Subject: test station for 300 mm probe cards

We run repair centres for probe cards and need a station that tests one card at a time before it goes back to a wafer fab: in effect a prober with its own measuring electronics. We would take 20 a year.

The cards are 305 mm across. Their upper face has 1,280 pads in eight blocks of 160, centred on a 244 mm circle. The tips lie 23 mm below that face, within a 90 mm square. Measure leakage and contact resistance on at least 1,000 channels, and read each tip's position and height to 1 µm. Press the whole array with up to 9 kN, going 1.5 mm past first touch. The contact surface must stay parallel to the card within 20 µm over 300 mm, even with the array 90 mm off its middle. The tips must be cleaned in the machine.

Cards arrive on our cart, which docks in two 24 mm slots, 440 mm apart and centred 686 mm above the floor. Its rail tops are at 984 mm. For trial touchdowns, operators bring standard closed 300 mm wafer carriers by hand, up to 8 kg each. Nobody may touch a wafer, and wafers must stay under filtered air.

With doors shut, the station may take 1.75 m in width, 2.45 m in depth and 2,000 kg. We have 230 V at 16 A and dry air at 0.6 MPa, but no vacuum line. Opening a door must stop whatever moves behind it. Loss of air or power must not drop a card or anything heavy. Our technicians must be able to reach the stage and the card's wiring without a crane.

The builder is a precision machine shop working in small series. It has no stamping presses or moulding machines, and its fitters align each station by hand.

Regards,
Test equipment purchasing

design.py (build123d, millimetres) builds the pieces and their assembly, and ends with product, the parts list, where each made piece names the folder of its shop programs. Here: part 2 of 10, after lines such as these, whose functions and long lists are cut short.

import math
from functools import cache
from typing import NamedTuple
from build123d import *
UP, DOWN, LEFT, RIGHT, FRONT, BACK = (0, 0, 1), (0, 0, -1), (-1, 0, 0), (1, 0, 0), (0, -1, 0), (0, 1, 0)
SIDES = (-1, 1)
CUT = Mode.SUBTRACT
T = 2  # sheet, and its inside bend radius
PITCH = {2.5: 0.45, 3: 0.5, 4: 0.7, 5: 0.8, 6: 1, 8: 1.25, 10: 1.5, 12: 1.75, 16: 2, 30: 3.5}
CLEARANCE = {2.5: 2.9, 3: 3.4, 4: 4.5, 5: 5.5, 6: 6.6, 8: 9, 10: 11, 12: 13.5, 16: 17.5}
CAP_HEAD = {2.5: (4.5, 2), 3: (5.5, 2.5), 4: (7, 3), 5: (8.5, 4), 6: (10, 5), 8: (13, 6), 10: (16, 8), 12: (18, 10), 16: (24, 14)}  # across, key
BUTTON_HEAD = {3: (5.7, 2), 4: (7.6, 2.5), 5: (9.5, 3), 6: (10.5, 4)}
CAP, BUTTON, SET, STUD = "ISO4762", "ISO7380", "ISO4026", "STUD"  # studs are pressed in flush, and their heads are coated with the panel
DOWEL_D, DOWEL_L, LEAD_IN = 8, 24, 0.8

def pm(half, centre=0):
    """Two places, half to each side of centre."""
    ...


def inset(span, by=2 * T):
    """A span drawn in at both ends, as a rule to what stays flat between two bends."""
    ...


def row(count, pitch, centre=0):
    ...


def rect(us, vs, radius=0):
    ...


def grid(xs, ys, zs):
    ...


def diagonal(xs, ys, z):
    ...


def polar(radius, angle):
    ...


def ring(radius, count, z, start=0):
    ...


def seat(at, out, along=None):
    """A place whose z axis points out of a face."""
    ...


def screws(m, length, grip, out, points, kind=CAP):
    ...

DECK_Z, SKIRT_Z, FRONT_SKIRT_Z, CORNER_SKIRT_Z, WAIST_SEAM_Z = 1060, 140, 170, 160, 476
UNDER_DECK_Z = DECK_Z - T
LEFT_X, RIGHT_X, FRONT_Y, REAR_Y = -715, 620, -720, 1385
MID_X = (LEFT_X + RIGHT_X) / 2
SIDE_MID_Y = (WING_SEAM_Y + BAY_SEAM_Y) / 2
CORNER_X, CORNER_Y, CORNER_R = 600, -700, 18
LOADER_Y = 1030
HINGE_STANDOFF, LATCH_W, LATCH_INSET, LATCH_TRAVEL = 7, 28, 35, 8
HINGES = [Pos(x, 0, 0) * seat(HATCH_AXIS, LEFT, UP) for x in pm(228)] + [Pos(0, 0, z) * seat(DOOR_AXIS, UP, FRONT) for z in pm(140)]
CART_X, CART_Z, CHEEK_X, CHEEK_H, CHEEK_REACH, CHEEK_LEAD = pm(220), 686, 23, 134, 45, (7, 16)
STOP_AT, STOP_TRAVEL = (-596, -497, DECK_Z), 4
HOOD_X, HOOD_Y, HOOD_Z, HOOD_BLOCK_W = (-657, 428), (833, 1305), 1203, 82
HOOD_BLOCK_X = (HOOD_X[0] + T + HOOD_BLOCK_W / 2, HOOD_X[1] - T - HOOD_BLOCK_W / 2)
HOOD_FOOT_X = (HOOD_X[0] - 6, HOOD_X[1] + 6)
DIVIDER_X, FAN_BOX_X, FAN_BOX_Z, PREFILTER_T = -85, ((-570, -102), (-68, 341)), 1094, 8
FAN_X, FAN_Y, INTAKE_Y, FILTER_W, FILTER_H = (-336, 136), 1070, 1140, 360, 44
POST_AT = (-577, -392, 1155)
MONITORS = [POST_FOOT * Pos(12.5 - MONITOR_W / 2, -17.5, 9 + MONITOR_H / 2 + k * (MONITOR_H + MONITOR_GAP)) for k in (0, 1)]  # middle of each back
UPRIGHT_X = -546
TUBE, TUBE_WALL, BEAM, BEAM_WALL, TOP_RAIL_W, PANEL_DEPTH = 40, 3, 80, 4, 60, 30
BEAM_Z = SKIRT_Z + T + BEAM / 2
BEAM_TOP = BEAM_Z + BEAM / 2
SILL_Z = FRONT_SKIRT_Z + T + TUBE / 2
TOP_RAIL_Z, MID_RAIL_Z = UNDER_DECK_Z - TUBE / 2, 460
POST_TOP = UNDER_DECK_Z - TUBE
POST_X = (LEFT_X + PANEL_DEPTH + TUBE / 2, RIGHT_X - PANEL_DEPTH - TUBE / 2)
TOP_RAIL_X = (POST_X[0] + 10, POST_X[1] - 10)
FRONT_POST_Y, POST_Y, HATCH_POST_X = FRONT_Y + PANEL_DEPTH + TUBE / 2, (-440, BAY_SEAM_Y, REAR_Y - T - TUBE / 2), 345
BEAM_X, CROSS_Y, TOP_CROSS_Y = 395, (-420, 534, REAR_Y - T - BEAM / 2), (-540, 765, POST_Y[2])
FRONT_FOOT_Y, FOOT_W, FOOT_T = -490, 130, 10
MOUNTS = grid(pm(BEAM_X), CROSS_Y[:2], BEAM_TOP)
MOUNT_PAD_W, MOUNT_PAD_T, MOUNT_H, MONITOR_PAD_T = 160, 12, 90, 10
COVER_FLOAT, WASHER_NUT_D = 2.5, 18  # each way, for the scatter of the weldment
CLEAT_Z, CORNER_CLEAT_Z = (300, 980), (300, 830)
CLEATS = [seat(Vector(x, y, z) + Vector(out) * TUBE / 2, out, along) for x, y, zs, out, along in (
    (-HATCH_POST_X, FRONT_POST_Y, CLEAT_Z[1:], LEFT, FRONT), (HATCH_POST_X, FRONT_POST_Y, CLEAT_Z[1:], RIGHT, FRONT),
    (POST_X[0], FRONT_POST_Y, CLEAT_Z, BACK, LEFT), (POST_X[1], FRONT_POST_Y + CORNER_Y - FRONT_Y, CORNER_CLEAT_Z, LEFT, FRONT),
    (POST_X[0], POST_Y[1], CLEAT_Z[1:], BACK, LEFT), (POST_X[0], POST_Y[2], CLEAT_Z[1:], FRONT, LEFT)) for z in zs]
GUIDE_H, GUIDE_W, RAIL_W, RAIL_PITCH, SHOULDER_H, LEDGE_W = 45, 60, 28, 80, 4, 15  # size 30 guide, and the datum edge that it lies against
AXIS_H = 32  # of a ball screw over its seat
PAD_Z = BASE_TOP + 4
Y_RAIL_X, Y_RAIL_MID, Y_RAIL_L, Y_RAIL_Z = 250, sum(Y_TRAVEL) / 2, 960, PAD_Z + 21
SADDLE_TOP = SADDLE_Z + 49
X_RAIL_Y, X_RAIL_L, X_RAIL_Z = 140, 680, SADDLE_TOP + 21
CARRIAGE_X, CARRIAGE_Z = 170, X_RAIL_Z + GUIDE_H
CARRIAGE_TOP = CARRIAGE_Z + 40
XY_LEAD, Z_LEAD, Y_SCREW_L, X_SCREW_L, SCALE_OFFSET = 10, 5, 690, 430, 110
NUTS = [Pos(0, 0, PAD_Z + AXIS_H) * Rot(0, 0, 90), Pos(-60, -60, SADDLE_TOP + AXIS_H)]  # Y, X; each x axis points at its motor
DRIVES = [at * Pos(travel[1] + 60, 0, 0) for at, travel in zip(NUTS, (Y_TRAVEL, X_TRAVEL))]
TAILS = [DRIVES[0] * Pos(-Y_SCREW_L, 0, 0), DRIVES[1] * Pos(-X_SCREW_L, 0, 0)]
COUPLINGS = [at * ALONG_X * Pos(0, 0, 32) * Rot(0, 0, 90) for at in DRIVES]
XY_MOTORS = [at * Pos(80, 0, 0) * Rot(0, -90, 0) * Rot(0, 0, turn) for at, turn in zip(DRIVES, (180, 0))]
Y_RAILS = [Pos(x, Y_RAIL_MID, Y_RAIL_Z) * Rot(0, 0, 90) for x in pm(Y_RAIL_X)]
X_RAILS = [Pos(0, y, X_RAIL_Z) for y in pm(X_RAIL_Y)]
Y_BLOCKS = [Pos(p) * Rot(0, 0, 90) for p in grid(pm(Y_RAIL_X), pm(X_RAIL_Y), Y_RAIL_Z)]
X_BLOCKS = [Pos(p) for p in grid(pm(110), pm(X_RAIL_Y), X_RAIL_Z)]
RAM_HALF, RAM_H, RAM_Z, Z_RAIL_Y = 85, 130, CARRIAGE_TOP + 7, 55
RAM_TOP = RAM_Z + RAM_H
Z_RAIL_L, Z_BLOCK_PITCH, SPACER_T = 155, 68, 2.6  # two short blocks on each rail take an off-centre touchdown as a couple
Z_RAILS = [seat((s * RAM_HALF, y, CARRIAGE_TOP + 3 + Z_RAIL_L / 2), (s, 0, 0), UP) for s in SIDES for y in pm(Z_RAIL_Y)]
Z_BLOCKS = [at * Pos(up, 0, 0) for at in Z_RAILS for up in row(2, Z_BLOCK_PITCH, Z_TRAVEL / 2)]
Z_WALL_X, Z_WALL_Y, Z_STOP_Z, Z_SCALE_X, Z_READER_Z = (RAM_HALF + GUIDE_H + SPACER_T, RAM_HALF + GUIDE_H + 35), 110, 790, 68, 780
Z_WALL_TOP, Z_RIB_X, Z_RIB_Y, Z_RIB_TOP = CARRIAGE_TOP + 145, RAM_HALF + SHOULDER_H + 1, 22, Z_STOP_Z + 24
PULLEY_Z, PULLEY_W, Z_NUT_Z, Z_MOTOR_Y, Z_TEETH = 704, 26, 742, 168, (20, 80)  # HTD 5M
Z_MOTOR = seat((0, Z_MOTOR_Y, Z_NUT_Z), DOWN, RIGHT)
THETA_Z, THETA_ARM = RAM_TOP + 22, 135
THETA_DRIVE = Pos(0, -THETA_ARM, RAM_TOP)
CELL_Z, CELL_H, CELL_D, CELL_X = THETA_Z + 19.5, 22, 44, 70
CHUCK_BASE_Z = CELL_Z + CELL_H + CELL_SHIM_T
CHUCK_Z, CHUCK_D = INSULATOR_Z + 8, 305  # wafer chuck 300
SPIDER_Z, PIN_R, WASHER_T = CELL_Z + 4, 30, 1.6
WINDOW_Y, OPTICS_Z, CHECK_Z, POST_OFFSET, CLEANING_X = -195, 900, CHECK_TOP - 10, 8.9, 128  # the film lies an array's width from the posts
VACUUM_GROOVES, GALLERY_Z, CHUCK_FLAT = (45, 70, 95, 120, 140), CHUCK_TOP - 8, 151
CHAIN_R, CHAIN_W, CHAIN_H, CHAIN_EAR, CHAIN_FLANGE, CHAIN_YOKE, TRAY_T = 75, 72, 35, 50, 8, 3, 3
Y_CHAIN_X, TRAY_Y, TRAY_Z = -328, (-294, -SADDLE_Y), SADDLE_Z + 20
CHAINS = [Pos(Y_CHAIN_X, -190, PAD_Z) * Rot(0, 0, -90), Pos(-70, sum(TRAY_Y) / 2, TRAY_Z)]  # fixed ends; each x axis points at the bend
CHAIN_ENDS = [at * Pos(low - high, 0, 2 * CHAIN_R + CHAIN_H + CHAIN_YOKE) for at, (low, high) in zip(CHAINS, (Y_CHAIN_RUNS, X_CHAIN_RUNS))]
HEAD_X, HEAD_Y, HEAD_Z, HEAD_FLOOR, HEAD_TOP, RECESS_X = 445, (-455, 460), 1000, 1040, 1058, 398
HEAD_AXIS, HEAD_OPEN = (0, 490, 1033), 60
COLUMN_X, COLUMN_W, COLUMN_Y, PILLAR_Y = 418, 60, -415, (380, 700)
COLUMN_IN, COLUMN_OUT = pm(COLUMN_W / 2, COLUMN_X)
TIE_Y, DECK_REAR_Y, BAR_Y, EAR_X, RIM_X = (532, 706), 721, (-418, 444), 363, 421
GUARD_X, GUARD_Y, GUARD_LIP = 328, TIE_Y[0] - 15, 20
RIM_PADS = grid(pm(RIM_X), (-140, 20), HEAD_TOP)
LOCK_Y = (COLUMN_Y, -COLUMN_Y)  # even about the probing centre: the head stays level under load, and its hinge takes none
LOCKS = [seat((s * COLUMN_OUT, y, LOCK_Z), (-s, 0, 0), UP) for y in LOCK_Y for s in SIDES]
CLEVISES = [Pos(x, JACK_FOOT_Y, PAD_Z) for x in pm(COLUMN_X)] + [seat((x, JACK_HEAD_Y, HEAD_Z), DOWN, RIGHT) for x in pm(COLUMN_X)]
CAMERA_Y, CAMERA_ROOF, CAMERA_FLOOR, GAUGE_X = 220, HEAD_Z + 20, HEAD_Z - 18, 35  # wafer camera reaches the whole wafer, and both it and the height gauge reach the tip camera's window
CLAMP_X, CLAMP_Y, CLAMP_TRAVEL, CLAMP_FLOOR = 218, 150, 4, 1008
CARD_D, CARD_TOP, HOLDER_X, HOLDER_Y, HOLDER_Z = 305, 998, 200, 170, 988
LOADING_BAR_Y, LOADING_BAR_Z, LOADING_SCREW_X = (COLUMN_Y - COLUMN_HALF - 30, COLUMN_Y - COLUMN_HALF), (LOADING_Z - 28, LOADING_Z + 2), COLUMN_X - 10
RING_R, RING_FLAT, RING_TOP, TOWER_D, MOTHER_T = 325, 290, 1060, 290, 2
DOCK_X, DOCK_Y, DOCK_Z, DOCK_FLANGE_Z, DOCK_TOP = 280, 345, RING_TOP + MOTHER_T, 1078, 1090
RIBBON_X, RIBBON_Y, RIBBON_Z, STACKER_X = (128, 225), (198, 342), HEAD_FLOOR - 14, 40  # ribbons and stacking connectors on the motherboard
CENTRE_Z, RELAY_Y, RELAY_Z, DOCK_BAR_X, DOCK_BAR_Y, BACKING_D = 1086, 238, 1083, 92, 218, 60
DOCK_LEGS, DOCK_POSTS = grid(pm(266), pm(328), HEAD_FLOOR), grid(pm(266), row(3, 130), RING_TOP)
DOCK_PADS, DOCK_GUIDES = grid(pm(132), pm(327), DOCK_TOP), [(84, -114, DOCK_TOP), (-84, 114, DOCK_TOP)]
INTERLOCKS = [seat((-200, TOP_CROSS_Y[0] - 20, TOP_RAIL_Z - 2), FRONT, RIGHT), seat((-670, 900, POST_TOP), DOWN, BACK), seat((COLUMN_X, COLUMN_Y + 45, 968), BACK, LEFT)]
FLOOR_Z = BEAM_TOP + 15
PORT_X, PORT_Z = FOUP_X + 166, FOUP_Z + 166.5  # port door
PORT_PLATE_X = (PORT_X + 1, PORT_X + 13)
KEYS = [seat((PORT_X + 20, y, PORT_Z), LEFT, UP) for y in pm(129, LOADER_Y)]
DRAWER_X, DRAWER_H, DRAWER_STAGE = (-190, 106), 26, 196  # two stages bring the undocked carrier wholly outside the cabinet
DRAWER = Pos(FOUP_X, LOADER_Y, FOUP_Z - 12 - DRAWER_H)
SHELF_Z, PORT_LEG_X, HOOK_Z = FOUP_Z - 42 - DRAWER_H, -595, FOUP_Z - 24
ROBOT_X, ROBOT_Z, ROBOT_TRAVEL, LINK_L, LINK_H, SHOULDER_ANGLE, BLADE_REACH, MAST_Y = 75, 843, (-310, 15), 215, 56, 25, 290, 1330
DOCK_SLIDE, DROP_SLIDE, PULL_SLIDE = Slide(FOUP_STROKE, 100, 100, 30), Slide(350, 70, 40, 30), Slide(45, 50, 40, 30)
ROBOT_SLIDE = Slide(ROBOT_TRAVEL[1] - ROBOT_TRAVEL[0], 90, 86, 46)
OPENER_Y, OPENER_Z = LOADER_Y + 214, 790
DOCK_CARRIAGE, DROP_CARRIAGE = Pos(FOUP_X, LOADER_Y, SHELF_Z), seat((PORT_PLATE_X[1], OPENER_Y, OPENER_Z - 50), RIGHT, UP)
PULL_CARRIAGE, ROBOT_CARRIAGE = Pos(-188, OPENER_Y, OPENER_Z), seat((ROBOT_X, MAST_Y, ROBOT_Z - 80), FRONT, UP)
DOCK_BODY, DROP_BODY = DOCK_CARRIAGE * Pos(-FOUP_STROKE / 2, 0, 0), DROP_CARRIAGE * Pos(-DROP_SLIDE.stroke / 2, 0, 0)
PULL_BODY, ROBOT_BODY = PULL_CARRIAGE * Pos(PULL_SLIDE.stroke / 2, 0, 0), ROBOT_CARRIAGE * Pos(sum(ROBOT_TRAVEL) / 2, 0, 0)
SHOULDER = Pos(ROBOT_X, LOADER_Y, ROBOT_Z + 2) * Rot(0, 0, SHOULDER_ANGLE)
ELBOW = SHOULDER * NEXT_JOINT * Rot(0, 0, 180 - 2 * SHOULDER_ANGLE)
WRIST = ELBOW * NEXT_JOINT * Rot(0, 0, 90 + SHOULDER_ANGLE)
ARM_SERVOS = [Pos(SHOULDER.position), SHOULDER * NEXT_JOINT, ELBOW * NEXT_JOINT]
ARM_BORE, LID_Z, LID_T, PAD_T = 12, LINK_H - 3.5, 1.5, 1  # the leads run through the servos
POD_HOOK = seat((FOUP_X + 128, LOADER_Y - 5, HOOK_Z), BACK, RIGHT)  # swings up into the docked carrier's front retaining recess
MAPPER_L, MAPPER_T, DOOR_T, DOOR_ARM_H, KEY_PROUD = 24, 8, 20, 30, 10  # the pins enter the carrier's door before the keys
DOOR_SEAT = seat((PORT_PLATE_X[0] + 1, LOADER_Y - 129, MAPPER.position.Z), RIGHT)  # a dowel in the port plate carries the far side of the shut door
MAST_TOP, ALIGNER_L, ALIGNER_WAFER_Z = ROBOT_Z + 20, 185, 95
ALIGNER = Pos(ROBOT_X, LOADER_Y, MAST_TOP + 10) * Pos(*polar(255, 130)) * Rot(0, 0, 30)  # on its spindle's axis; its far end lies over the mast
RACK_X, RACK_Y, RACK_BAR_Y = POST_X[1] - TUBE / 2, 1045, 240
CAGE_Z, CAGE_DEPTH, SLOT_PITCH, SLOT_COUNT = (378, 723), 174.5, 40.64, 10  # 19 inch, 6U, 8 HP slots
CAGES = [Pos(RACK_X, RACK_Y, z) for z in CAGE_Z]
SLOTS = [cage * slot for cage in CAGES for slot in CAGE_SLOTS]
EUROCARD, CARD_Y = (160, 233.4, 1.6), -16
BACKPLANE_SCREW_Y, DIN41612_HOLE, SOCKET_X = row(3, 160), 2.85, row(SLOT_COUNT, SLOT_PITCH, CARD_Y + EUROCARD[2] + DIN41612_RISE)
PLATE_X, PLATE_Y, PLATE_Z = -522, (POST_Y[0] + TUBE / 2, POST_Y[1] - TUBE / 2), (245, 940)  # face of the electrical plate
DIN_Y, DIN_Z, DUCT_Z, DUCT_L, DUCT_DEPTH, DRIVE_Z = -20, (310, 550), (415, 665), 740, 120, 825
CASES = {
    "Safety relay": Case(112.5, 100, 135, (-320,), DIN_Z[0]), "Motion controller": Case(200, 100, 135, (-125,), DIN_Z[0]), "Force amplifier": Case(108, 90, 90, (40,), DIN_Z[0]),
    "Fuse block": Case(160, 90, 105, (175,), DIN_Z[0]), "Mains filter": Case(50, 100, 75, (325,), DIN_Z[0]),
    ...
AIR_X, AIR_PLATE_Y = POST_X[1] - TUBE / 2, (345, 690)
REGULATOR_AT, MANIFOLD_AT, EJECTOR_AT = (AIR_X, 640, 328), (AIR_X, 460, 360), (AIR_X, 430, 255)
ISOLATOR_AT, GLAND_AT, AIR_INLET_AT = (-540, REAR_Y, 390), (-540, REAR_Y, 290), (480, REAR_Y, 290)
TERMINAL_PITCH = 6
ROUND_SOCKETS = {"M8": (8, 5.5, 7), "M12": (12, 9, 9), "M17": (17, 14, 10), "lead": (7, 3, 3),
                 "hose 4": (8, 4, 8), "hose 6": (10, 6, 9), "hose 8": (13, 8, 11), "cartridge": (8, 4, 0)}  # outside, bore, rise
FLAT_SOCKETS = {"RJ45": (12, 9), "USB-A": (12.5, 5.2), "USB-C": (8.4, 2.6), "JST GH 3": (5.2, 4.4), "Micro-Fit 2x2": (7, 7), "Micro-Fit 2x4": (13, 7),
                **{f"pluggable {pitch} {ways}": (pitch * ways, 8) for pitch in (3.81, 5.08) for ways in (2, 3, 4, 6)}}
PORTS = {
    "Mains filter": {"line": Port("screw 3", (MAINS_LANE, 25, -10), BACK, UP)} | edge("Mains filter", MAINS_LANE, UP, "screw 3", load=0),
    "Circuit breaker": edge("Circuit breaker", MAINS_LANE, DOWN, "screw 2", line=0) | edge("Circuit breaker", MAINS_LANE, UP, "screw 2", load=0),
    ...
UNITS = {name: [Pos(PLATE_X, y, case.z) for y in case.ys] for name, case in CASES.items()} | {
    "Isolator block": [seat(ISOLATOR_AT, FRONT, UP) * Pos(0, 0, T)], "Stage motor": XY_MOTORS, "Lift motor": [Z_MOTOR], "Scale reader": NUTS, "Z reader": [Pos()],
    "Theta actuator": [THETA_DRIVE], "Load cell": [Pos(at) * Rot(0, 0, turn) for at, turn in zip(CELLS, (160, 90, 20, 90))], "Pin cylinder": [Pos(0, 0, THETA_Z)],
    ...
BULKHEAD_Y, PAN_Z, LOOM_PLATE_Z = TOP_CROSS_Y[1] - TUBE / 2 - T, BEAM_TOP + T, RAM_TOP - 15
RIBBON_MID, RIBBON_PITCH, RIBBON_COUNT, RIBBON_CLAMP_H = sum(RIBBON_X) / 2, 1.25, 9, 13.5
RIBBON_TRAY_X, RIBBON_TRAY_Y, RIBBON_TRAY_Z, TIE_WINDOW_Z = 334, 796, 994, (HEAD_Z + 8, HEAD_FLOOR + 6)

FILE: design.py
RIBBON_CLAMPS = ([("Head plate-1", seat((x, 410, RIBBON_Z), UP, BACK)) for x in pm(RIBBON_MID)] + [("Deck tie-2", seat((x, TIE_Y[1] - 5, TIE_WINDOW_Z[0]), UP, BACK)) for x in pm(RIBBON_MID)]
                 + [("Ribbon tray-1", seat((RIBBON_TRAY_X, RIBBON_TRAY_Y, 440), RIGHT, DOWN))]
                 + [(on, seat((RIBBON_TRAY_X + k * RIBBON_CLAMP_H, RIBBON_TRAY_Y, 840), RIGHT, DOWN)) for k, on in enumerate(("Ribbon tray-1", "Ribbon clamp-6"))])
EARTH_SCREWS = (screws(5, 8, 0, RIGHT, [(POST_X[0] + TUBE / 2, POST_Y[2], 340), (PLATE_X + T, -280, 470)]).also(LEFT, [(PLATE_X, -385, 470)])
                .also(UP, [(-400, -215, PAD_Z)]))
PLATE_EARTHS = EARTH_SCREWS._replace(grip=T, seats=EARTH_SCREWS.seats[1:3])  # those in the electrical plate are locked by nuts
EARTH_STUD = screws(5, 16, T, BACK, [(ISOLATOR_AT[0] + 100, REAR_Y, ISOLATOR_AT[2] - 70)], STUD)
RIBBON_LID_T = 1.5
RIBBON_LID_SCREWS = screws(4, 8, RIBBON_LID_T, UP, grid(pm(RIBBON_X[1] + 10), 388, HEAD_FLOOR + RIBBON_LID_T), BUTTON)

# ---------------------------------------------------------------- fastenings

TOP_STUDS = screws(5, 12, 5, UP, grid((POST_X[0] + 22, POST_X[1] - 22), (-600, 0, 660), DECK_Z) + grid(0, TOP_CROSS_Y[0], DECK_Z), STUD)
REAR_TOP_STUDS = screws(5, 12, 5, UP, grid((POST_X[0] + 22, POST_X[1] - 22), (830, 1320), DECK_Z), STUD)
PANEL_PINS = screws(5, 12, 5, UP, grid((POST_X[0] - 9, POST_X[1] + 9), pm(450, SIDE_MID_Y), DECK_Z) + grid(POST_X[1] + 9, (880, 1220), DECK_Z), STUD)  # side and rack panels hang on these
# Side and vent panels are earthed by their three screws each: panel and frame are left bare round these holes.
SIDE_SCREWS = screws(5, 10, T, LEFT, grid(POST_X[0] - 22, row(3, 450, SIDE_MID_Y), MID_RAIL_Z), BUTTON).also(RIGHT, grid(POST_X[1] + 22, row(3, 450, SIDE_MID_Y), MID_RAIL_Z))
VENT_SCREWS = screws(5, 10, T, DOWN, grid(POST_X, row(3, 520, SIDE_MID_Y), SKIRT_Z), BUTTON)
BAY_SCREWS = screws(5, 10, T, DOWN, grid(POST_X, (850, 1250), SKIRT_Z), BUTTON)
FRONT_SCREWS = screws(5, 10, T, DOWN, grid((-600, -150, 300), FRONT_POST_Y, FRONT_SKIRT_Z), BUTTON)
CLEAT_SCREW = screws(5, 10, T, UP, [(0, 0, T)], BUTTON)
CLEAT_SCREWS = CLEAT_SCREW.on(*CLEATS[:4], *[at * Pos(20, 0, 0) for at in CLEATS[4:6]], *CLEATS[6:])
WING_SCREWS = screws(5, 10, T, FRONT, grid(POST_X, POST_Y[0] - 22, CLEAT_Z), BUTTON)
REAR_SCREWS = screws(5, 10, T, BACK, grid(POST_X, REAR_Y, (250, 440, 520, 940)), BUTTON)
BULKHEAD_SCREWS = screws(5, 10, T, FRONT, grid(row(3, 520, MID_X), TOP_CROSS_Y[1] - 22, TOP_RAIL_Z), BUTTON)
BULKHEAD_FOOT_SCREWS = screws(5, 10, T, UP, grid(pm(BEAM_X), TOP_CROSS_Y[1], BEAM_TOP + T), BUTTON)
HINGE_STUDS = screws(5, 12, 5, FRONT, grid(-16, HINGE_STANDOFF, (-29, -11)), STUD).on(*HINGES)
DOOR_STUDS = screws(5, 12, 5, FRONT, grid(16, HINGE_STANDOFF, (11, 29)), STUD).on(*HINGES)
SWITCH_STUDS = screws(5, 25, 18, FRONT, [(480, CORNER_Y, 960), (484, CORNER_Y, 880)], STUD)
CHEEK_SCREWS = screws(5, 55, 46, FRONT, grid(pm(CHEEK_X + 3, CART_X[0]) + pm(CHEEK_X + 3, CART_X[1]), FRONT_Y - 44, row(4, 36, CART_Z)))
STOP_SCREWS = screws(4, 25, 14, UP, ring(20, 2, 12)).on(Pos(STOP_AT))
UPRIGHT_SCREWS = screws(6, 25, 12, DOWN, grid(UPRIGHT_X, row(3, 32, POST_AT[1]), DECK_Z - 12))
SOCKET_SCREWS = screws(6, 16, 5, RIGHT, grid(UPRIGHT_X - 1, pm(16, POST_AT[1]), 1122))
PIVOT_SCREW = screws(6, 16, 0, LEFT, [(POST_AT[0] - 26, POST_AT[1], 1122)])
VESA = screws(4, 12, 5, BACK, grid(pm(50), 5, pm(50)))  # VESA 100
VESA_SCREWS = VESA.on(*MONITORS)
HOOD_SCREWS = screws(5, 12, T, DOWN, grid(HOOD_FOOT_X, (880, 1110), UNDER_DECK_Z) + grid(DIVIDER_X, (880, 1260), UNDER_DECK_Z)
                     + grid(pm(28, HOOD_BLOCK_X[0]) + pm(28, HOOD_BLOCK_X[1]), HOOD_Y[0] + 15, UNDER_DECK_Z), BUTTON)
FAN_FEET = screws(4, 10, T, UP, diagonal(pm(80), pm(80), T), BUTTON)
FAN_SCREWS = FAN_FEET.on(*UNITS["Fan"])
FILTER_STUDS = screws(5, 12, 4, UP, grid(FAN_X, pm(FILTER_W / 2 + 20, FAN_Y), DECK_Z), STUD)
MOUNT_FEET = screws(8, 20, 8, UP, diagonal(pm(62), pm(62), MOUNT_PAD_T + 8))
MOUNT_SCREWS = MOUNT_FEET.on(*[Pos(at) for at in MOUNTS])
INTERLOCK_FEET = screws(4, 20, 13, UP, grid(pm(11), 0, 13))
INTERLOCK_SCREWS = INTERLOCK_FEET.on(*INTERLOCKS)


def rail_screws(length):
    return screws(8, 25, 14, UP, grid(row(math.ceil(length / RAIL_PITCH), RAIL_PITCH), 0, 14))


Y_RAIL_SCREWS, X_RAIL_SCREWS, Z_RAIL_SCREWS = rail_screws(Y_RAIL_L).on(*Y_RAILS), rail_screws(X_RAIL_L).on(*X_RAILS), rail_screws(Z_RAIL_L).on(*Z_RAILS)
BLOCK_TOP, SHORT_BLOCK_TOP = (screws(8, 35, 26, UP, grid(xs, pm(20), GUIDE_H + 26)) for xs in (pm(20), 0))
Y_BLOCK_SCREWS, X_BLOCK_SCREWS, Z_BLOCK_SCREWS = BLOCK_TOP.on(*Y_BLOCKS), BLOCK_TOP.on(*X_BLOCKS), SHORT_BLOCK_TOP.on(*Z_BLOCKS)
DRIVE_FEET, TAIL_FEET = screws(6, 50, 40, UP, grid((14, 60), pm(37), 8)), screws(8, 55, 40, UP, grid(-9, pm(26), 8))
CAP_FACE = screws(4, 14, 6, LEFT, grid(-6, pm(17), pm(17)))
SERVO_FACE = screws(5, 16, 7, DOWN, ring(35, 4, -7, 45))
NUT_FACE = screws(5, 20, 10, RIGHT, grid(30, pm(polar(23.5, 30)[0]), pm(polar(23.5, 30)[1])))
NUT_TOP, READER_TOP = screws(8, 40, 28, UP, grid(pm(12), pm(31), 62)), screws(4, 35, 28, UP, grid(pm(12), SCALE_OFFSET, 62))
DRIVE_DOWELS = [[(at * Pos(37, y, -AXIS_H)).position for y in pm(35)] for at in DRIVES]
WALL_DOWELS = grid(pm(Z_WALL_X[1] - 16), pm(50), CARRIAGE_TOP)
COLUMN_DOWELS, HINGE_DOWELS = grid(pm(COLUMN_X), pm(30, COLUMN_Y) + inset(PILLAR_Y, 35), PAD_Z), grid(pm(COLUMN_X), (595, 655), HEAD_Z)
CHAIN_FOOT, CHAIN_HEAD = screws(5, 12, CHAIN_FLANGE, UP, grid(10, pm(43), CHAIN_FLANGE)), screws(5, 10, TRAY_T, UP, grid(10, pm(43), TRAY_T))
Y_CHAIN_SCREWS, X_CHAIN_SCREWS, CHAIN_END_SCREWS = CHAIN_FOOT._replace(length=20, grip=CHAIN_FLANGE + T).on(CHAINS[0] * Pos(0, 0, T)), CHAIN_FOOT.on(CHAINS[1]), CHAIN_HEAD.on(*CHAIN_ENDS)
TRAY_SCREWS = screws(6, 16, TRAY_T, FRONT, grid((-340, -110, 300), TRAY_Y[1] - TRAY_T, SADDLE_TOP - 10) + grid((-110, -55), TRAY_Y[1] - TRAY_T, CARRIAGE_Z + 20), BUTTON)
DRIVE_SCREWS, TAIL_SCREWS, CAP_SCREWS, SERVO_SCREWS = DRIVE_FEET.on(*DRIVES), TAIL_FEET.on(*TAILS), CAP_FACE.on(*DRIVES), SERVO_FACE.on(*XY_MOTORS)
NUT_SCREWS, BRACKET_SCREWS, READER_SCREWS = NUT_FACE.on(*NUTS), NUT_TOP.on(*NUTS), READER_TOP.on(*NUTS)
COUPLING_HUBS, PULLEY_HUB = screws(3, 12, 5.5, BACK, grid(11, 5, (6.5, 26))), screws(3, 12, 5.5, BACK, [(15, 5, PULLEY_W + 4)])
COUPLING_SCREWS, PULLEY_SCREW = COUPLING_HUBS.on(*COUPLINGS), PULLEY_HUB.on(Pos(0, Z_MOTOR_Y, PULLEY_Z))
Z_WALL_SCREWS = screws(10, 45, 28, DOWN, grid(pm(Z_WALL_X[1] - 16), pm(98), CARRIAGE_TOP - 28) + grid(pm(Z_RIB_X + 16), 0, CARRIAGE_TOP - 28))
Z_STOP_SCREWS = screws(16, 50, 0, LEFT, [(-Z_RIB_X - 35, 0, Z_STOP_Z)]).also(RIGHT, [(Z_RIB_X + 35, 0, Z_STOP_Z)])
Z_READER_SCREWS = screws(4, 14, 6, BACK, grid(inset(Z_WALL_X, 7), Z_WALL_Y + 6, CARRIAGE_TOP + 38))
THRUST_SCREWS = screws(5, 16, 6, UP, grid(0, pm(100), CARRIAGE_TOP + 6), BUTTON)
Z_NUT_SCREWS = screws(8, 25, 12, DOWN, ring(32.5, 4, Z_NUT_Z, 45))
Z_MOTOR_FACE = screws(6, 16, 8, DOWN, ring(45, 4, -8, 45))
Z_MOTOR_SCREWS = Z_MOTOR_FACE.on(Z_MOTOR)
Z_BRIDGE_SCREWS = screws(6, 60, Z_NUT_Z + WASHER_T - CARRIAGE_TOP, UP, grid(pm(54), pm(35, Z_MOTOR_Y), Z_NUT_Z + WASHER_T))
RING_OUTER_SCREWS, RING_INNER_SCREWS = screws(5, 25, 16, UP, ring(74, 6, RAM_TOP + 16)), screws(5, 25, 14, UP, ring(48.5, 6, THETA_Z + 14))
THETA_DRIVE_SCREWS = screws(4, 20, 12, UP, diagonal(pm(36), pm(11), 12)).on(THETA_DRIVE)
CELL_TOP_SCREWS = screws(10, 50, CHUCK_BASE_Z + 10 - CELL_Z, UP, grid(pm(CELL_X), pm(CELL_X), CHUCK_BASE_Z + 10))
PIN_CYLINDER_FACE = screws(4, 35, 28, DOWN, diagonal(pm(10), pm(10), -28), BUTTON)
PIN_CYLINDER_SCREWS = PIN_CYLINDER_FACE.on(Pos(0, 0, THETA_Z))
SPIDER_SCREW = screws(4, 12, 6, UP, [(0, 0, SPIDER_Z + 6)], BUTTON)
CHUCK_SCREWS = screws(6, 40, CHUCK_Z - CHUCK_BASE_Z + 2 + WASHER_T, DOWN, ring(135, 4, CHUCK_BASE_Z - 2 - WASHER_T, 45))
CHUCK_BUSHES = [at * Pos(0, 0, -WASHER_T) for at in CHUCK_SCREWS.seats]
RETURN_SCREW = screws(4, 8, 0, LEFT, [(-CHUCK_FLAT, 0, CHUCK_Z + 12)])
SHELF_SCREWS = screws(6, 60, 48, FRONT, grid(pm(45), -RAM_HALF - 48, (770, 806)))
OPTICS_SCREWS = screws(6, 30, 15 + T, DOWN, grid((-25, 55), pm(20, WINDOW_Y), LOOM_PLATE_Z - T))
CHECK_SCREWS = screws(4, 12, 4, UP, diagonal(pm(22), pm(22, WINDOW_Y), CHECK_Z + 4) + grid(CLEANING_X, pm(24, WINDOW_Y), CHECK_Z + 4))
LENS_SCREW = screws(5, 20, 0, FRONT, [(-28, WINDOW_Y - 35, OPTICS_Z)])

COLUMN_SCREWS = screws(16, 55, 30, UP, grid(pm(COLUMN_X), (*pm(65, COLUMN_Y), 358, 500, 580), PAD_Z + 30))
HINGE_BLOCK_SCREWS = screws(12, 60, 42, UP, grid(pm(COLUMN_X), (568, 682), HEAD_Z + 42))
TIE_SCREWS = screws(8, 80, 62, LEFT, grid(-COLUMN_OUT - T, TIE_Y, (1012, 1040))).also(RIGHT, grid(COLUMN_OUT + T, TIE_Y, (1012, 1040)))
TRIM_SCREWS = screws(5, 10, T, LEFT, [(-COLUMN_OUT - T, COLUMN_Y, 987)], BUTTON).also(RIGHT, [(COLUMN_OUT + T, COLUMN_Y, 987)])
DECK_COVER_SCREWS = screws(4, 10, T, UP, grid(pm(358), TIE_Y, HEAD_TOP), BUTTON)
GUARD_SCREWS = screws(5, 10, T, FRONT, grid(pm(GUARD_X - 14), GUARD_Y - T, HEAD_AXIS[2]), BUTTON)
EAR_SCREWS = screws(8, 25, 9, UP, grid(pm(13, -EAR_X) + pm(13, EAR_X), 448, HEAD_FLOOR + 9))
LUG_SCREWS = screws(10, 65, 47, UP, grid(pm(EAR_X), pm(14, LOCK_Y[0]) + pm(14, LOCK_Y[1]), HEAD_Z + 47))  # the rear ones clamp the hinge ears too
BAR_SCREWS = screws(6, 40, 31, DOWN, grid(pm(300), BAR_Y, HEAD_FLOOR - 31))
RIM_PAD_FEET = screws(5, 10, 3, UP, grid(0, pm(20), 3), BUTTON)
RIM_PAD_SCREWS = RIM_PAD_FEET.on(*[Pos(at) for at in RIM_PADS])
RIM_HOLES = screws(8, 12, 0, UP, grid(pm(RIM_X), pm(250), HEAD_TOP))  # spare, for the motherboard changer
RING_HOLES = screws(8, 12, 0, RIGHT, grid(RING_FLAT, pm(22, 40), HEAD_FLOOR + 12)).also(LEFT, grid(-RING_FLAT, pm(22, 40), HEAD_FLOOR + 12))
LOCK_FACE = screws(6, 70, 57, DOWN, diagonal(pm(25), pm(25), -57))
LOCK_SCREWS = LOCK_FACE.on(*LOCKS)
CLEVIS_FEET = screws(8, 25, 7, UP, diagonal(pm(17), pm(33), 7))  # sunk, so that the actuator's eyes pass over their heads
CLEVIS_SCREWS = CLEVIS_FEET.on(*CLEVISES)
CAMERA_SCREWS = screws(4, 35, 28, DOWN, diagonal((-34, GAUGE_X), pm(22, CAMERA_Y), CAMERA_ROOF - 28))
CAMERA_SET_SCREWS = screws(5, 12, 0, FRONT, [(-24, CAMERA_Y - 27, HEAD_Z)], SET).also(RIGHT, [(GAUGE_X + 18, CAMERA_Y, HEAD_Z - 8)])
LAMP_FEET = screws(4, 12, 4, UP, grid(pm(142), 0, 4))
LAMP_SCREWS = LAMP_FEET.on(*UNITS["Stage lamp"])
CLAMP_ROD_SCREWS = screws(6, 20, 9, DOWN, grid(pm(CLAMP_X), 0, CARD_TOP - 9))
LOADING_BAR_SCREWS = screws(8, 40, 30, FRONT, grid(pm(LOADING_SCREW_X), LOADING_BAR_Y[0], sum(LOADING_BAR_Z) / 2))
LOADING_RAIL_SCREWS = screws(8, 40, 28, DOWN, grid(pm(HOLDER_X), sum(LOADING_BAR_Y) / 2, LOADING_BAR_Z[0]))
CARD_SCREWS = screws(3, 6, 2.5, DOWN, ring(148, 4, CARD_TOP - 8.5, 45), BUTTON)
DOCK_RING_SCREWS = screws(8, 25, 11, UP, ring(270, 8, HEAD_FLOOR + 11, 22.5))
TOWER_SCREWS = screws(5, 12, 4, UP, ring(160, 3, HEAD_FLOOR + 14, 90))
DOCK_FRAME_SCREWS = screws(8, 45, DOCK_TOP + 2 - RING_TOP, UP, grid(pm(DOCK_BAR_X), pm(180) + pm(285), DOCK_TOP + 2))  # through the bars: these eight undock frame and board together
MOTHER_SCREWS = screws(4, 10, MOTHER_T, DOWN, grid(pm(239), pm(285), RING_TOP), BUTTON)
DOCK_BLOCK_SCREWS = screws(5, 12, 4, UP, [(x, y, z + 4) for x, y, z in DOCK_PADS + DOCK_GUIDES])
END_BAR_SCREWS = screws(4, 20, 12, FRONT, grid(pm(85), -DOCK_Y - 12, 1084)).also(BACK, grid(pm(85), DOCK_Y + 12, 1084))
CENTRE_SCREWS = screws(8, 25, 11, UP, grid(pm(68), pm(72), CENTRE_Z + 11))
BACKING_SCREWS = screws(6, 25, 11 + SPACER_T, UP, ring(20, 3, CENTRE_Z + 11, 90))
HANDLE_THREADS = screws(6, 20, 0, UP, grid(pm(62), pm(24), CENTRE_Z + 20) + grid(pm(24), pm(68), CENTRE_Z + 20))  # empty, for the lifting handle
DOCK_STUDS = screws(5, 6, 0, DOWN, [(x, y, DOCK_FLANGE_Z) for x, y, _ in DOCK_LEGS + DOCK_POSTS])  # turned on the legs and posts
LOCATOR_SCREWS = screws(6, 16, 6, UP, grid(pm(355), pm(35), HEAD_FLOOR + 6), BUTTON)
RELAY_SCREWS = screws(3, 8, 1.6, UP, grid(pm(56), pm(53, RELAY_Y) + pm(53, -RELAY_Y), RELAY_Z + 1.6), BUTTON)

FLOOR_SCREWS = screws(6, 20, 15, UP, grid(pm(BEAM_X), (805, 1290), FLOOR_Z))
PORT_FOOT_SCREWS = screws(6, 20, 8, DOWN, grid(sum(PORT_PLATE_X) / 2, row(3, 210, LOADER_Y), FLOOR_Z - 8) + [(PORT_LEG_X, LOADER_Y, FLOOR_Z - 8)])
MAST_SCREWS = screws(8, 25, 6, DOWN, grid(row(3, 45, ROBOT_X), MAST_Y + 20, FLOOR_Z - 6))
PORT_SHELF_SCREWS = screws(6, 20, 5, RIGHT, grid(PORT_PLATE_X[0] + 5, row(3, 100, LOADER_Y), SHELF_Z - 10))
PORT_LEG_SCREW = screws(6, 25, 13, UP, [(PORT_LEG_X, LOADER_Y, SHELF_Z - 7)])
DOCK_BODY_SCREWS, DOCK_PLATE_SCREWS = DOCK_SLIDE.feet.on(DOCK_BODY), DOCK_SLIDE.top.on(DOCK_CARRIAGE)
DROP_BODY_SCREWS, OPENER_SCREWS = DROP_SLIDE.feet.on(DROP_BODY), DROP_SLIDE.top.on(DROP_CARRIAGE)
PULL_BODY_SCREWS, DOOR_ARM_SCREWS = PULL_SLIDE.feet.on(PULL_BODY), PULL_SLIDE.top._replace(length=30, grip=DOOR_ARM_H - 7).on(PULL_CARRIAGE * Pos(0, 0, DOOR_ARM_H - 12))
ROBOT_BODY_SCREWS, ROBOT_BRACKET_SCREWS = ROBOT_SLIDE.feet.on(ROBOT_BODY), ROBOT_SLIDE.top._replace(length=25, grip=18).on(ROBOT_CARRIAGE * Pos(0, 0, 13))
PORT_DOOR_SCREWS = screws(5, 30, 20, RIGHT, grid(PORT_X + DOOR_T + 20, row(3, 115, LOADER_Y + 45), OPENER_Z + PULL_SLIDE.height + DOOR_ARM_H / 2))
MAPPER_SCREWS = screws(5, 20, MAPPER_T, RIGHT, grid(PORT_X + DOOR_T + MAPPER_T, (DOOR_SEAT.position.Y, LOADER_Y), PORT_Z + 138))
DRAWER_TOP = screws(5, 12, 5, UP, grid((-100, 70), pm(40), DRAWER_H + 5))
DRAWER_SCREWS = DRAWER_TOP.on(DRAWER)
KEY_FACE = screws(3, 30, 22, DOWN, grid(0, pm(14), -22))
KEY_SCREWS = KEY_FACE.on(*KEYS)
HOOK_FEET = screws(4, 45, 36, FRONT, [(x, HOOK_Z - SHELF_Z - 36, z) for x, z in zip(pm(13), pm(9, -17))])
HOOK_SCREWS = HOOK_FEET.on(POD_HOOK)
ALIGNER_FEET = screws(5, 20, 10, DOWN, grid((20, 110), 0, -10))
ALIGNER_SCREWS, ALIGNER_SHELF_SCREWS = ALIGNER_FEET.on(ALIGNER), screws(8, 25, 10, UP, grid((ROBOT_X + 2, ROBOT_X + 42), MAST_Y + 16, MAST_TOP + 10))
ARM_SERVO_FACE, ARM_FLANGE = screws(4, 12, 4, UP, ring(25, 4, -6, 45)), screws(4, 14, 6, UP, ring(12, 4, 6, 45))
ARM_SERVO_SCREWS, ARM_SCREWS = ARM_SERVO_FACE.on(*ARM_SERVOS), ARM_FLANGE.on(SHOULDER, ELBOW, WRIST)
LID_FACE = screws(3, 8, LID_T, UP, diagonal((10, LINK_L - 75), pm(28.5), LID_Z + LID_T), BUTTON)
LID_SCREWS = LID_FACE.on(SHOULDER, ELBOW)
CAGE_EARS = screws(6, 12, 3, RIGHT, grid(3, pm(232.5), pm(95.25)), BUTTON)

SLOT_FACE, CARD_LUGS = screws(2.5, 8, 2.5, RIGHT, grid(2.5, 0, pm(127.9))), screws(2.5, 6, 1.6, FRONT, grid(-7, CARD_Y, pm(108)))
BACKPLANE_FEET = screws(3, 8, 2, LEFT, grid(-CAGE_DEPTH - 2, BACKPLANE_SCREW_Y, row(3, 126)))
CAGE_SCREWS, SLOT_SCREWS, CARD_LUG_SCREWS, BACKPLANE_SCREWS = CAGE_EARS.on(*CAGES), SLOT_FACE.on(*SLOTS), CARD_LUGS.on(*SLOTS), BACKPLANE_FEET.on(*CAGES)
PLATE_SCREWS = screws(5, 10, T, BACK, grid(POST_X[0], PLATE_Y[0] + T, (350, 820)), BUTTON).also(FRONT, grid(POST_X[0], PLATE_Y[1] - T, (350, 820)))
DIN_SCREWS = screws(4, 6, 1, LEFT, grid(PLATE_X - 1, row(3, 340, DIN_Y), DIN_Z), BUTTON)
DUCT_SCREWS = screws(4, 6, 2, LEFT, grid(PLATE_X - 2, pm(220, DIN_Y), DUCT_Z), BUTTON)
UNIT_SCREWS = screws(4, 8, 3, LEFT, [at.position + foot - (3, 0, 0) for name, case in CASES.items() for at in UNITS[name] for foot in case.feet], BUTTON)
AIR_PLATE_SCREWS = screws(5, 10, T, LEFT, grid(AIR_X - T, (360, 670), (200, MID_RAIL_Z)), BUTTON)
AIR_UNIT_SCREWS = screws(4, 8, 3, RIGHT, [(x + 3, y + s * half, z) for (x, y, z), half in ((REGULATOR_AT, 34), (MANIFOLD_AT, 98), (EJECTOR_AT, 48)) for s in SIDES], BUTTON)


# ---------------------------------------------------------------- features

def datum(x, y, z):
    """A piece dimensioned in the machine's coordinates, with its own origin at this point."""
    return Locations((-x, -y, -z))


def outline(points):
    """A face inside the corners (u, v) or (u, v, radius)."""
    runs = []
    for before, here, after in zip(points[-1:] + points[:-1], points, points[1:] + points[:1]):
        corner, radius = Vector(here[:2]), here[2] if len(here) > 2 else 0
        a, b = (Vector(before[:2]) - corner).normalized(), (Vector(after[:2]) - corner).normalized()
        half = math.radians(a.get_angle(b)) / 2
        leg = radius / math.tan(half)
        runs.append([corner + a * leg, corner + (a + b).normalized() * (radius / math.sin(half) - radius), corner + b * leg] if radius else [corner])
    edges = []
    for run, following in zip(runs, runs[1:] + runs[:1]):
        if len(run) == 3:
            edges.append(Edge.make_three_point_arc(*run))
        if (run[-1] - following[0]).length > 1e-6:
            edges.append(Edge.make_line(run[-1], following[0]))
    return Face(Wire(edges))


def prism(axis, span, points, mode=Mode.ADD):
    """Extrudes an outline over a span of an axis. Its corners are (y, z) for X, (x, z) for Y and (x, y) for Z."""
    plane, way = {"X": (Plane.YZ, RIGHT), "Y": (Plane.XZ, BACK), "Z": (Plane.XY, UP)}[axis]
    sketch = Pos(Vector(way) * min(span)) * (plane * outline(points))
    add(Solid.extrude(sketch, Vector(way) * abs(span[1] - span[0])), mode=mode)


def block(xs, ys, zs, mode=Mode.ADD):
    with Locations((min(xs), min(ys), min(zs))):
        Box(*(abs(b - a) for a, b in (xs, ys, zs)), align=Align.MIN, mode=mode)


def bosses(points, way, d, length, mode=Mode.ADD):
    add([Solid.make_cylinder(d / 2, length, Plane(origin=p, z_dir=way)) for p in points], mode=mode)


def holes(points, way, d, depth):
    bosses(points, way, d, depth, CUT)


def turned(*steps, way=UP, at=(0, 0, 0), mode=Mode.ADD):
    """Round steps (diameter, from, to) along one axis."""
    for d, start, end in steps:
        bosses([Vector(at) + Vector(way) * start], way, d, end - start, mode)


def bored(*steps, way=UP, at=(0, 0, 0)):
    turned(*steps, way=way, at=at, mode=CUT)


def revolved(points, mode=Mode.ADD):
    """Turns an outline (r, z) about Z."""
    add(Solid.revolve(Plane.XZ * outline(points), 360, Axis.Z), mode=mode)


def lead_ins(points, way, d):
    """Chamfers at the mouths of bores that run this way into the metal."""
    add([Solid.make_cone(d / 2 + LEAD_IN, d / 2 - LEAD_IN, 2 * LEAD_IN, Plane(origin=p, z_dir=way)) for p in points], mode=CUT)


def cored(rooms, roof, depth, radius):
    """Rooms (xs, ys) under a casting's roof, round in all corners."""
    boxes = [Solid.make_box(xs[1] - xs[0], ys[1] - ys[0], depth + radius, Plane((xs[0], ys[0], roof - depth - radius))) for xs, ys in rooms]
    add([box.fillet(radius, box.edges().sort_by(Axis.Z)[4:]) for box in boxes], mode=CUT)


def hexagon(flats):
    return [polar(flats / math.sqrt(3), 60 * k) for k in range(6)]


def along_screws(joint, d, start, end):
    add([at * Pos(0, 0, -end) * Solid.make_cylinder(d / 2, end - start) for at in joint.seats], mode=CUT)


def clear(*joints, sink=0):
    """Clearance holes, counterbored over the heads if sink is given."""
    for joint in joints:
        along_screws(joint, CLEARANCE[joint.m], 0, joint.grip)
        if sink:
            along_screws(joint, CAP_HEAD[joint.m][0] + 1, -sink, 0)


def tap(*joints):
    """Threads that go two pitches past each screw, and the core drill three more."""
    for joint in joints:
        pitch = PITCH[joint.m]
        along_screws(joint, joint.m, joint.grip, joint.length + 2 * pitch)
        along_screws(joint, round(joint.m - pitch, 1), joint.grip, joint.length + 5 * pitch)


def stud_holes(*joints):
    for joint in joints:
        along_screws(joint, joint.m, 0, T)


def dowel_holes(points):
    holes([Vector(p) - (0, 0, DOWEL_L / 2 + 2) for p in points], UP, DOWEL_D, DOWEL_L + 4)


def eye_bolt_holes(points):
    tap(screws(12, 20, 0, UP, points))


def tie_slots(places, lanes=(0,), pitch=14):
    """Slots through a sheet on both sides of each bundle, which runs along a place's x axis."""
    with Locations(places):
        for y in (*[lane - pitch / 2 for lane in lanes], lanes[-1] + pitch / 2):
            prism("Z", pm(TRAY_T), rect(pm(3.5), pm(1.75, y), 1), CUT)


def tie_holes(copy):
    """Slots for all the ties that the harnesses have on this copy."""
    ties = {node: None for _, leads in LOOMS.values() for lead in leads for node in lead.way if isinstance(node, Hold) and node.on == copy and node.kind == "slots"}
    tie_slots([seat(tie.at, tie.out, tie.along) for tie in ties], pitch=10)


def lead_notch(unit, place, toward):
    """The unit's lead passes through the sheet that it lies on, in a notch that is open to the sheet's edge."""
    at = (place * Pos(PORTS[unit]["cable"].at)).position
    xs, ys, _ = [(min(ends) - 4.5, max(ends) + 4.5) for ends in zip(at, at + Vector(toward) * 20)]
    prism("Z", (at.Z - T, at.Z), rect(xs, ys, 4.5), CUT)


def sockets(unit):
    ports = PORTS[unit].values()
    for by in dict.fromkeys(port.by for port in ports):
        family = by.split()[0]
        with Locations([seat(port.at, port.out, port.row) for port in ports if port.by == by]):
            if family == "screw":
                holes(grid(row(int(by.split()[1]), TERMINAL_PITCH), 0, 0), DOWN, 4.5, 8)
            elif by in FLAT_SOCKETS:
                width, height = FLAT_SOCKETS[by]
                block(pm(width / 2), pm(height / 2), (-6, 1), CUT)
                block(pm(width / 2 - 1), pm(height / 8), (-6, -0.5))  # the tongue that carries the contacts
            else:
                outside, bore, rise = ROUND_SOCKETS.get(by) or ROUND_SOCKETS[family]
                if rise:
                    turned((outside, -1, rise))
                bored((bore, min(0, rise - 3), rise))
                if family.startswith("M"):
                    turned((bore - 2, 0, rise - 0.5))  # contact insert


def fold(axis, span, path, t=T):
    """Bent sheet over a span of an axis. The metal lies left of the path; bends have radius t inside unless a corner gives its own."""
    spots = [Vector(p[:2]) for p in path]
    ways = [(b - a).normalized() for a, b in zip(spots, spots[1:])]
    near, far = [], []
    for given, spot, a, b in zip(path, spots, ways[:1] + ways, ways + ways[-1:]):
        turn = round(a.cross(b).Z, 6)
        offset = spot + Vector(-a.Y - b.Y, a.X + b.X) * (t / (1 + a.dot(b)))
        radius = given[2] if len(given) > 2 else 2 * t if turn > 0 else t
        near.append((spot.X, spot.Y, radius if turn else 0))
        far.append((offset.X, offset.Y, radius - math.copysign(t, turn) if turn else 0))
    prism(axis, span, near + far[::-1])


def tube(axis, span, u, v, w=TUBE, h=TUBE, wall=TUBE_WALL):
    prism(axis, span, rect(pm(w / 2, u), pm(h / 2, v), wall + 1))
    prism(axis, span, rect(pm(w / 2 - wall, u), pm(h / 2 - wall, v), 1), CUT)


# ---------------------------------------------------------------- standard parts

@cache
def make_screw(kind, m, length):
    tip = min(0.12 * m, 0.6)
    shank = [(0, -length), (m / 2 - tip, -length), (m / 2, tip - length), (m / 2, 0)]
    with BuildPart() as p:
        if kind == STUD:
            revolved([(r, -z) for r, z in shank] + [(0, 0)])
        elif kind == SET:
            revolved(shank + [(0, 0)])
            prism("Z", (-0.39 * length, 0), hexagon(m / 2), CUT)
        else:
            across, key = (CAP_HEAD if kind == CAP else BUTTON_HEAD)[m]
            high = m if kind == CAP else 0.55 * m
            rim = [(across / 2, 0.9 * m), (across / 2 - 0.1 * m, m)] if kind == CAP else [(across / 2, 0.15 * high), (0.42 * across, 0.6 * high), (0.22 * across, high)]
            revolved(shank + [(across / 2, 0), *rim, (0, high)])
            prism("Z", (0.45 * high, high), hexagon(key), CUT)
    return p.part


@cache
def make_nut(m, flats, high):
    with BuildPart() as p:
        revolved([(m / 2, 0), (flats / 2 - 0.1, 0), (0.6 * flats, 0.06 * flats), (0.6 * flats, high - 0.06 * flats), (flats / 2 - 0.1, high), (m / 2, high)])
        prism("Z", (0, high), hexagon(flats), Mode.INTERSECT)
    return p.part


@cache
def make_washer_nut():
    nut = make_nut(5, 8, 4.7)
    with BuildPart() as p:
        turned((WASHER_NUT_D, 0, 1.2))
        add(Pos(0, 0, 1.2) * nut)
        bored((5, 0, 1.2))
    return p.part


@cache
def make_dowel():
    with BuildPart() as p:
        turned((DOWEL_D, 0, DOWEL_L))
        chamfer(p.edges().filter_by(GeomType.CIRCLE), DOWEL_D / 10)
    return p.part


def fitted(joint):
    flip = Rot(180 * (joint.kind == STUD), 0, 0)
    return [at * flip * make_screw(joint.kind, joint.m, joint.length) for at in joint.seats]


def nuts_on(studs, nut=None):
    return [at * Pos(0, 0, -studs.grip) * Rot(180, 0, 0) * (nut or make_nut(5, 8, 4.7)) for at in studs.seats]


# ---------------------------------------------------------------- frame: one weldment

@cache
def make_cross_beam():
    with BuildPart() as p:
        tube("X", inset(POST_X, TUBE / 2), 0, 0, BEAM, BEAM, BEAM_WALL)
    return p.part


@cache
def make_stage_beam():
    with BuildPart() as p:
        tube("Y", inset(CROSS_Y[:2], BEAM / 2), 0, 0, BEAM, BEAM, BEAM_WALL)
    return p.part


@cache
def make_bay_beam():
    with BuildPart() as p, datum(BEAM_X, CROSS_Y[1], BEAM_Z):
        tube("Y", inset(CROSS_Y[1:], BEAM / 2), BEAM_X, BEAM_Z, BEAM, BEAM, BEAM_WALL)
        tap(FLOOR_SCREWS, BULKHEAD_FOOT_SCREWS)
    return p.part


@cache
def make_foot_beam():
    with BuildPart() as p:
        tube("Y", (-BEAM / 2, CROSS_Y[0] - BEAM / 2 - FRONT_FOOT_Y), 0, 0, BEAM, BEAM, BEAM_WALL)
    return p.part


@cache
def make_side_sill():
    with BuildPart() as p, datum(POST_X[1], 0, BEAM_Z):
        tube("Y", (POST_Y[0] - TUBE / 2, POST_Y[2] + TUBE / 2), POST_X[1], BEAM_Z, TUBE, BEAM)
        tap(VENT_SCREWS, BAY_SCREWS, AIR_PLATE_SCREWS)
    return p.part


@cache
def make_sill_tie():
    with BuildPart() as p:
        tube("Y", inset((0, POST_Y[0] - FRONT_POST_Y), TUBE / 2), 0, 0)
    return p.part


def make_front_sill():
    with BuildPart() as p, datum(0, FRONT_POST_Y, SILL_Z):
        tube("X", inset(POST_X, -TUBE / 2), FRONT_POST_Y, SILL_Z)
        tap(FRONT_SCREWS)
    return p.part


@cache
def make_front_post():
    with BuildPart() as p, datum(POST_X[1], FRONT_POST_Y, SILL_Z):
        tube("Z", (SILL_Z + TUBE / 2, UNDER_DECK_Z), POST_X[1], FRONT_POST_Y)
        tap(CLEAT_SCREW.on(*[seat((POST_X[1], FRONT_POST_Y + TUBE / 2, z), BACK) for z in {*CLEAT_Z, *CORNER_CLEAT_Z}]))
    return p.part


@cache
def make_side_post():
    with BuildPart() as p, datum(POST_X[0], POST_Y[0], BEAM_TOP):
        tube("Z", (BEAM_TOP, POST_TOP), POST_X[0], POST_Y[0])
        tap(WING_SCREWS, PLATE_SCREWS)
    return p.part


@cache
def make_rear_post():
    with BuildPart() as p, datum(POST_X[0], POST_Y[2], BEAM_TOP):
        tube("Z", (BEAM_TOP, POST_TOP), POST_X[0], POST_Y[2])
        tap(CLEAT_SCREWS, REAR_SCREWS, EARTH_SCREWS)
    return p.part


def nut_pockets(*joints):
    """Wide holes in which the cover's studs float, with a way for nut and socket through the tube's lower wall."""
    for joint in joints:
        along_screws(joint, joint.m + 2 * COVER_FLOAT, 0, joint.grip)
        along_screws(joint, WASHER_NUT_D + 2 * COVER_FLOAT + 1, TUBE / 2, TUBE + T)


def top_rail(x):
    tube("Y", (FRONT_POST_Y + TUBE / 2, POST_Y[2] + TUBE / 2), x, TOP_RAIL_Z, TOP_RAIL_W)
    nut_pockets(TOP_STUDS, REAR_TOP_STUDS)
    clear(PANEL_PINS)


def make_left_top_rail():
    with BuildPart() as p, datum(TOP_RAIL_X[0], 0, TOP_RAIL_Z):
        top_rail(TOP_RAIL_X[0])
        along_screws(HOOD_SCREWS, 12, -5, 0)  # room for the heads
        tap(INTERLOCK_SCREWS)
    return p.part


def make_right_top_rail():
    with BuildPart() as p, datum(TOP_RAIL_X[1], 0, TOP_RAIL_Z):
        top_rail(TOP_RAIL_X[1])
    return p.part


def make_front_cross_rail():
    with BuildPart() as p, datum(0, TOP_CROSS_Y[0], TOP_RAIL_Z):
        tube("X", inset(TOP_RAIL_X, TOP_RAIL_W / 2), TOP_CROSS_Y[0], TOP_RAIL_Z)
        nut_pockets(TOP_STUDS)
        tap(INTERLOCK_SCREWS)
    return p.part


@cache
def make_bay_cross_rail():
    with BuildPart() as p, datum(0, TOP_CROSS_Y[1], TOP_RAIL_Z):
        tube("X", inset(TOP_RAIL_X, TOP_RAIL_W / 2), TOP_CROSS_Y[1], TOP_RAIL_Z)
        tap(BULKHEAD_SCREWS)
    return p.part


@cache
def make_hatch_tie():
    with BuildPart() as p:
        tube("Y", inset((0, TOP_CROSS_Y[0] - FRONT_POST_Y), TUBE / 2), 0, 0)
    return p.part


@cache
def make_mid_rail():
    with BuildPart() as p, datum(POST_X[1], 0, MID_RAIL_Z):
        tube("Y", PLATE_Y, POST_X[1], MID_RAIL_Z)
        tap(SIDE_SCREWS, AIR_PLATE_SCREWS)
    return p.part


def make_cart_rail():
    with BuildPart() as p:
        tube("X", pm(HATCH_POST_X - TUBE / 2), 0, 0)
    return p.part


@cache
def make_cart_pad():
    with BuildPart() as p, datum(CART_X[1], FRONT_Y + T, CART_Z):
        block(pm(40, CART_X[1]), (FRONT_Y + T, FRONT_Y + PANEL_DEPTH), pm(CHEEK_H / 2, CART_Z))
        tap(CHEEK_SCREWS)
    return p.part


@cache
def make_rack_bar():
    with BuildPart() as p, datum(RACK_X - 4, RACK_Y + RACK_BAR_Y, BEAM_Z):
        block((RACK_X - 8, RACK_X), pm(15, RACK_Y + RACK_BAR_Y), (BEAM_Z, POST_TOP))
        tap(CAGE_SCREWS)
    return p.part


def make_monitor_pad():
    with BuildPart() as p, datum(UPRIGHT_X, POST_AT[1], UNDER_DECK_Z - MONITOR_PAD_T):
        block((TOP_RAIL_X[0] + TOP_RAIL_W / 2, -520), (TOP_CROSS_Y[0] + TUBE / 2, -330), (UNDER_DECK_Z - MONITOR_PAD_T, UNDER_DECK_Z))
        clear(UPRIGHT_SCREWS)
        tap(STOP_SCREWS)
        holes([STOP_AT, (*POST_AT[:2], DECK_Z)], DOWN, 20, 15)  # cables
    return p.part


@cache
def make_mount_pad():
    with BuildPart() as p:
        prism("Z", (0, MOUNT_PAD_T), rect(pm(MOUNT_PAD_W / 2), pm(MOUNT_PAD_W / 2), 5))
        tap(MOUNT_FEET)
    return p.part


def make_floor_pan():
    xs, front, rear = (POST_X[0] + TUBE / 2, AIR_X - 10), FRONT_POST_Y + TUBE / 2, TOP_CROSS_Y[1] - 25
    with BuildPart() as p, datum(0, 0, BEAM_TOP):
        fold("X", xs, [(rear, BEAM_TOP + T), (front, BEAM_TOP + T), (front, SILL_Z)])
        for x, y, _ in MOUNTS:
            prism("Z", (BEAM_TOP, BEAM_TOP + T), rect(pm(MOUNT_PAD_W / 2 + 2, x), pm(MOUNT_PAD_W / 2 + 2, y), 5), CUT)
        prism("Z", (BEAM_TOP, BEAM_TOP + T), rect(pm(28, AIR_X), inset(AIR_PLATE_Y, -5), 5), CUT)
        tie_holes("Floor pan-1")
    return p.part
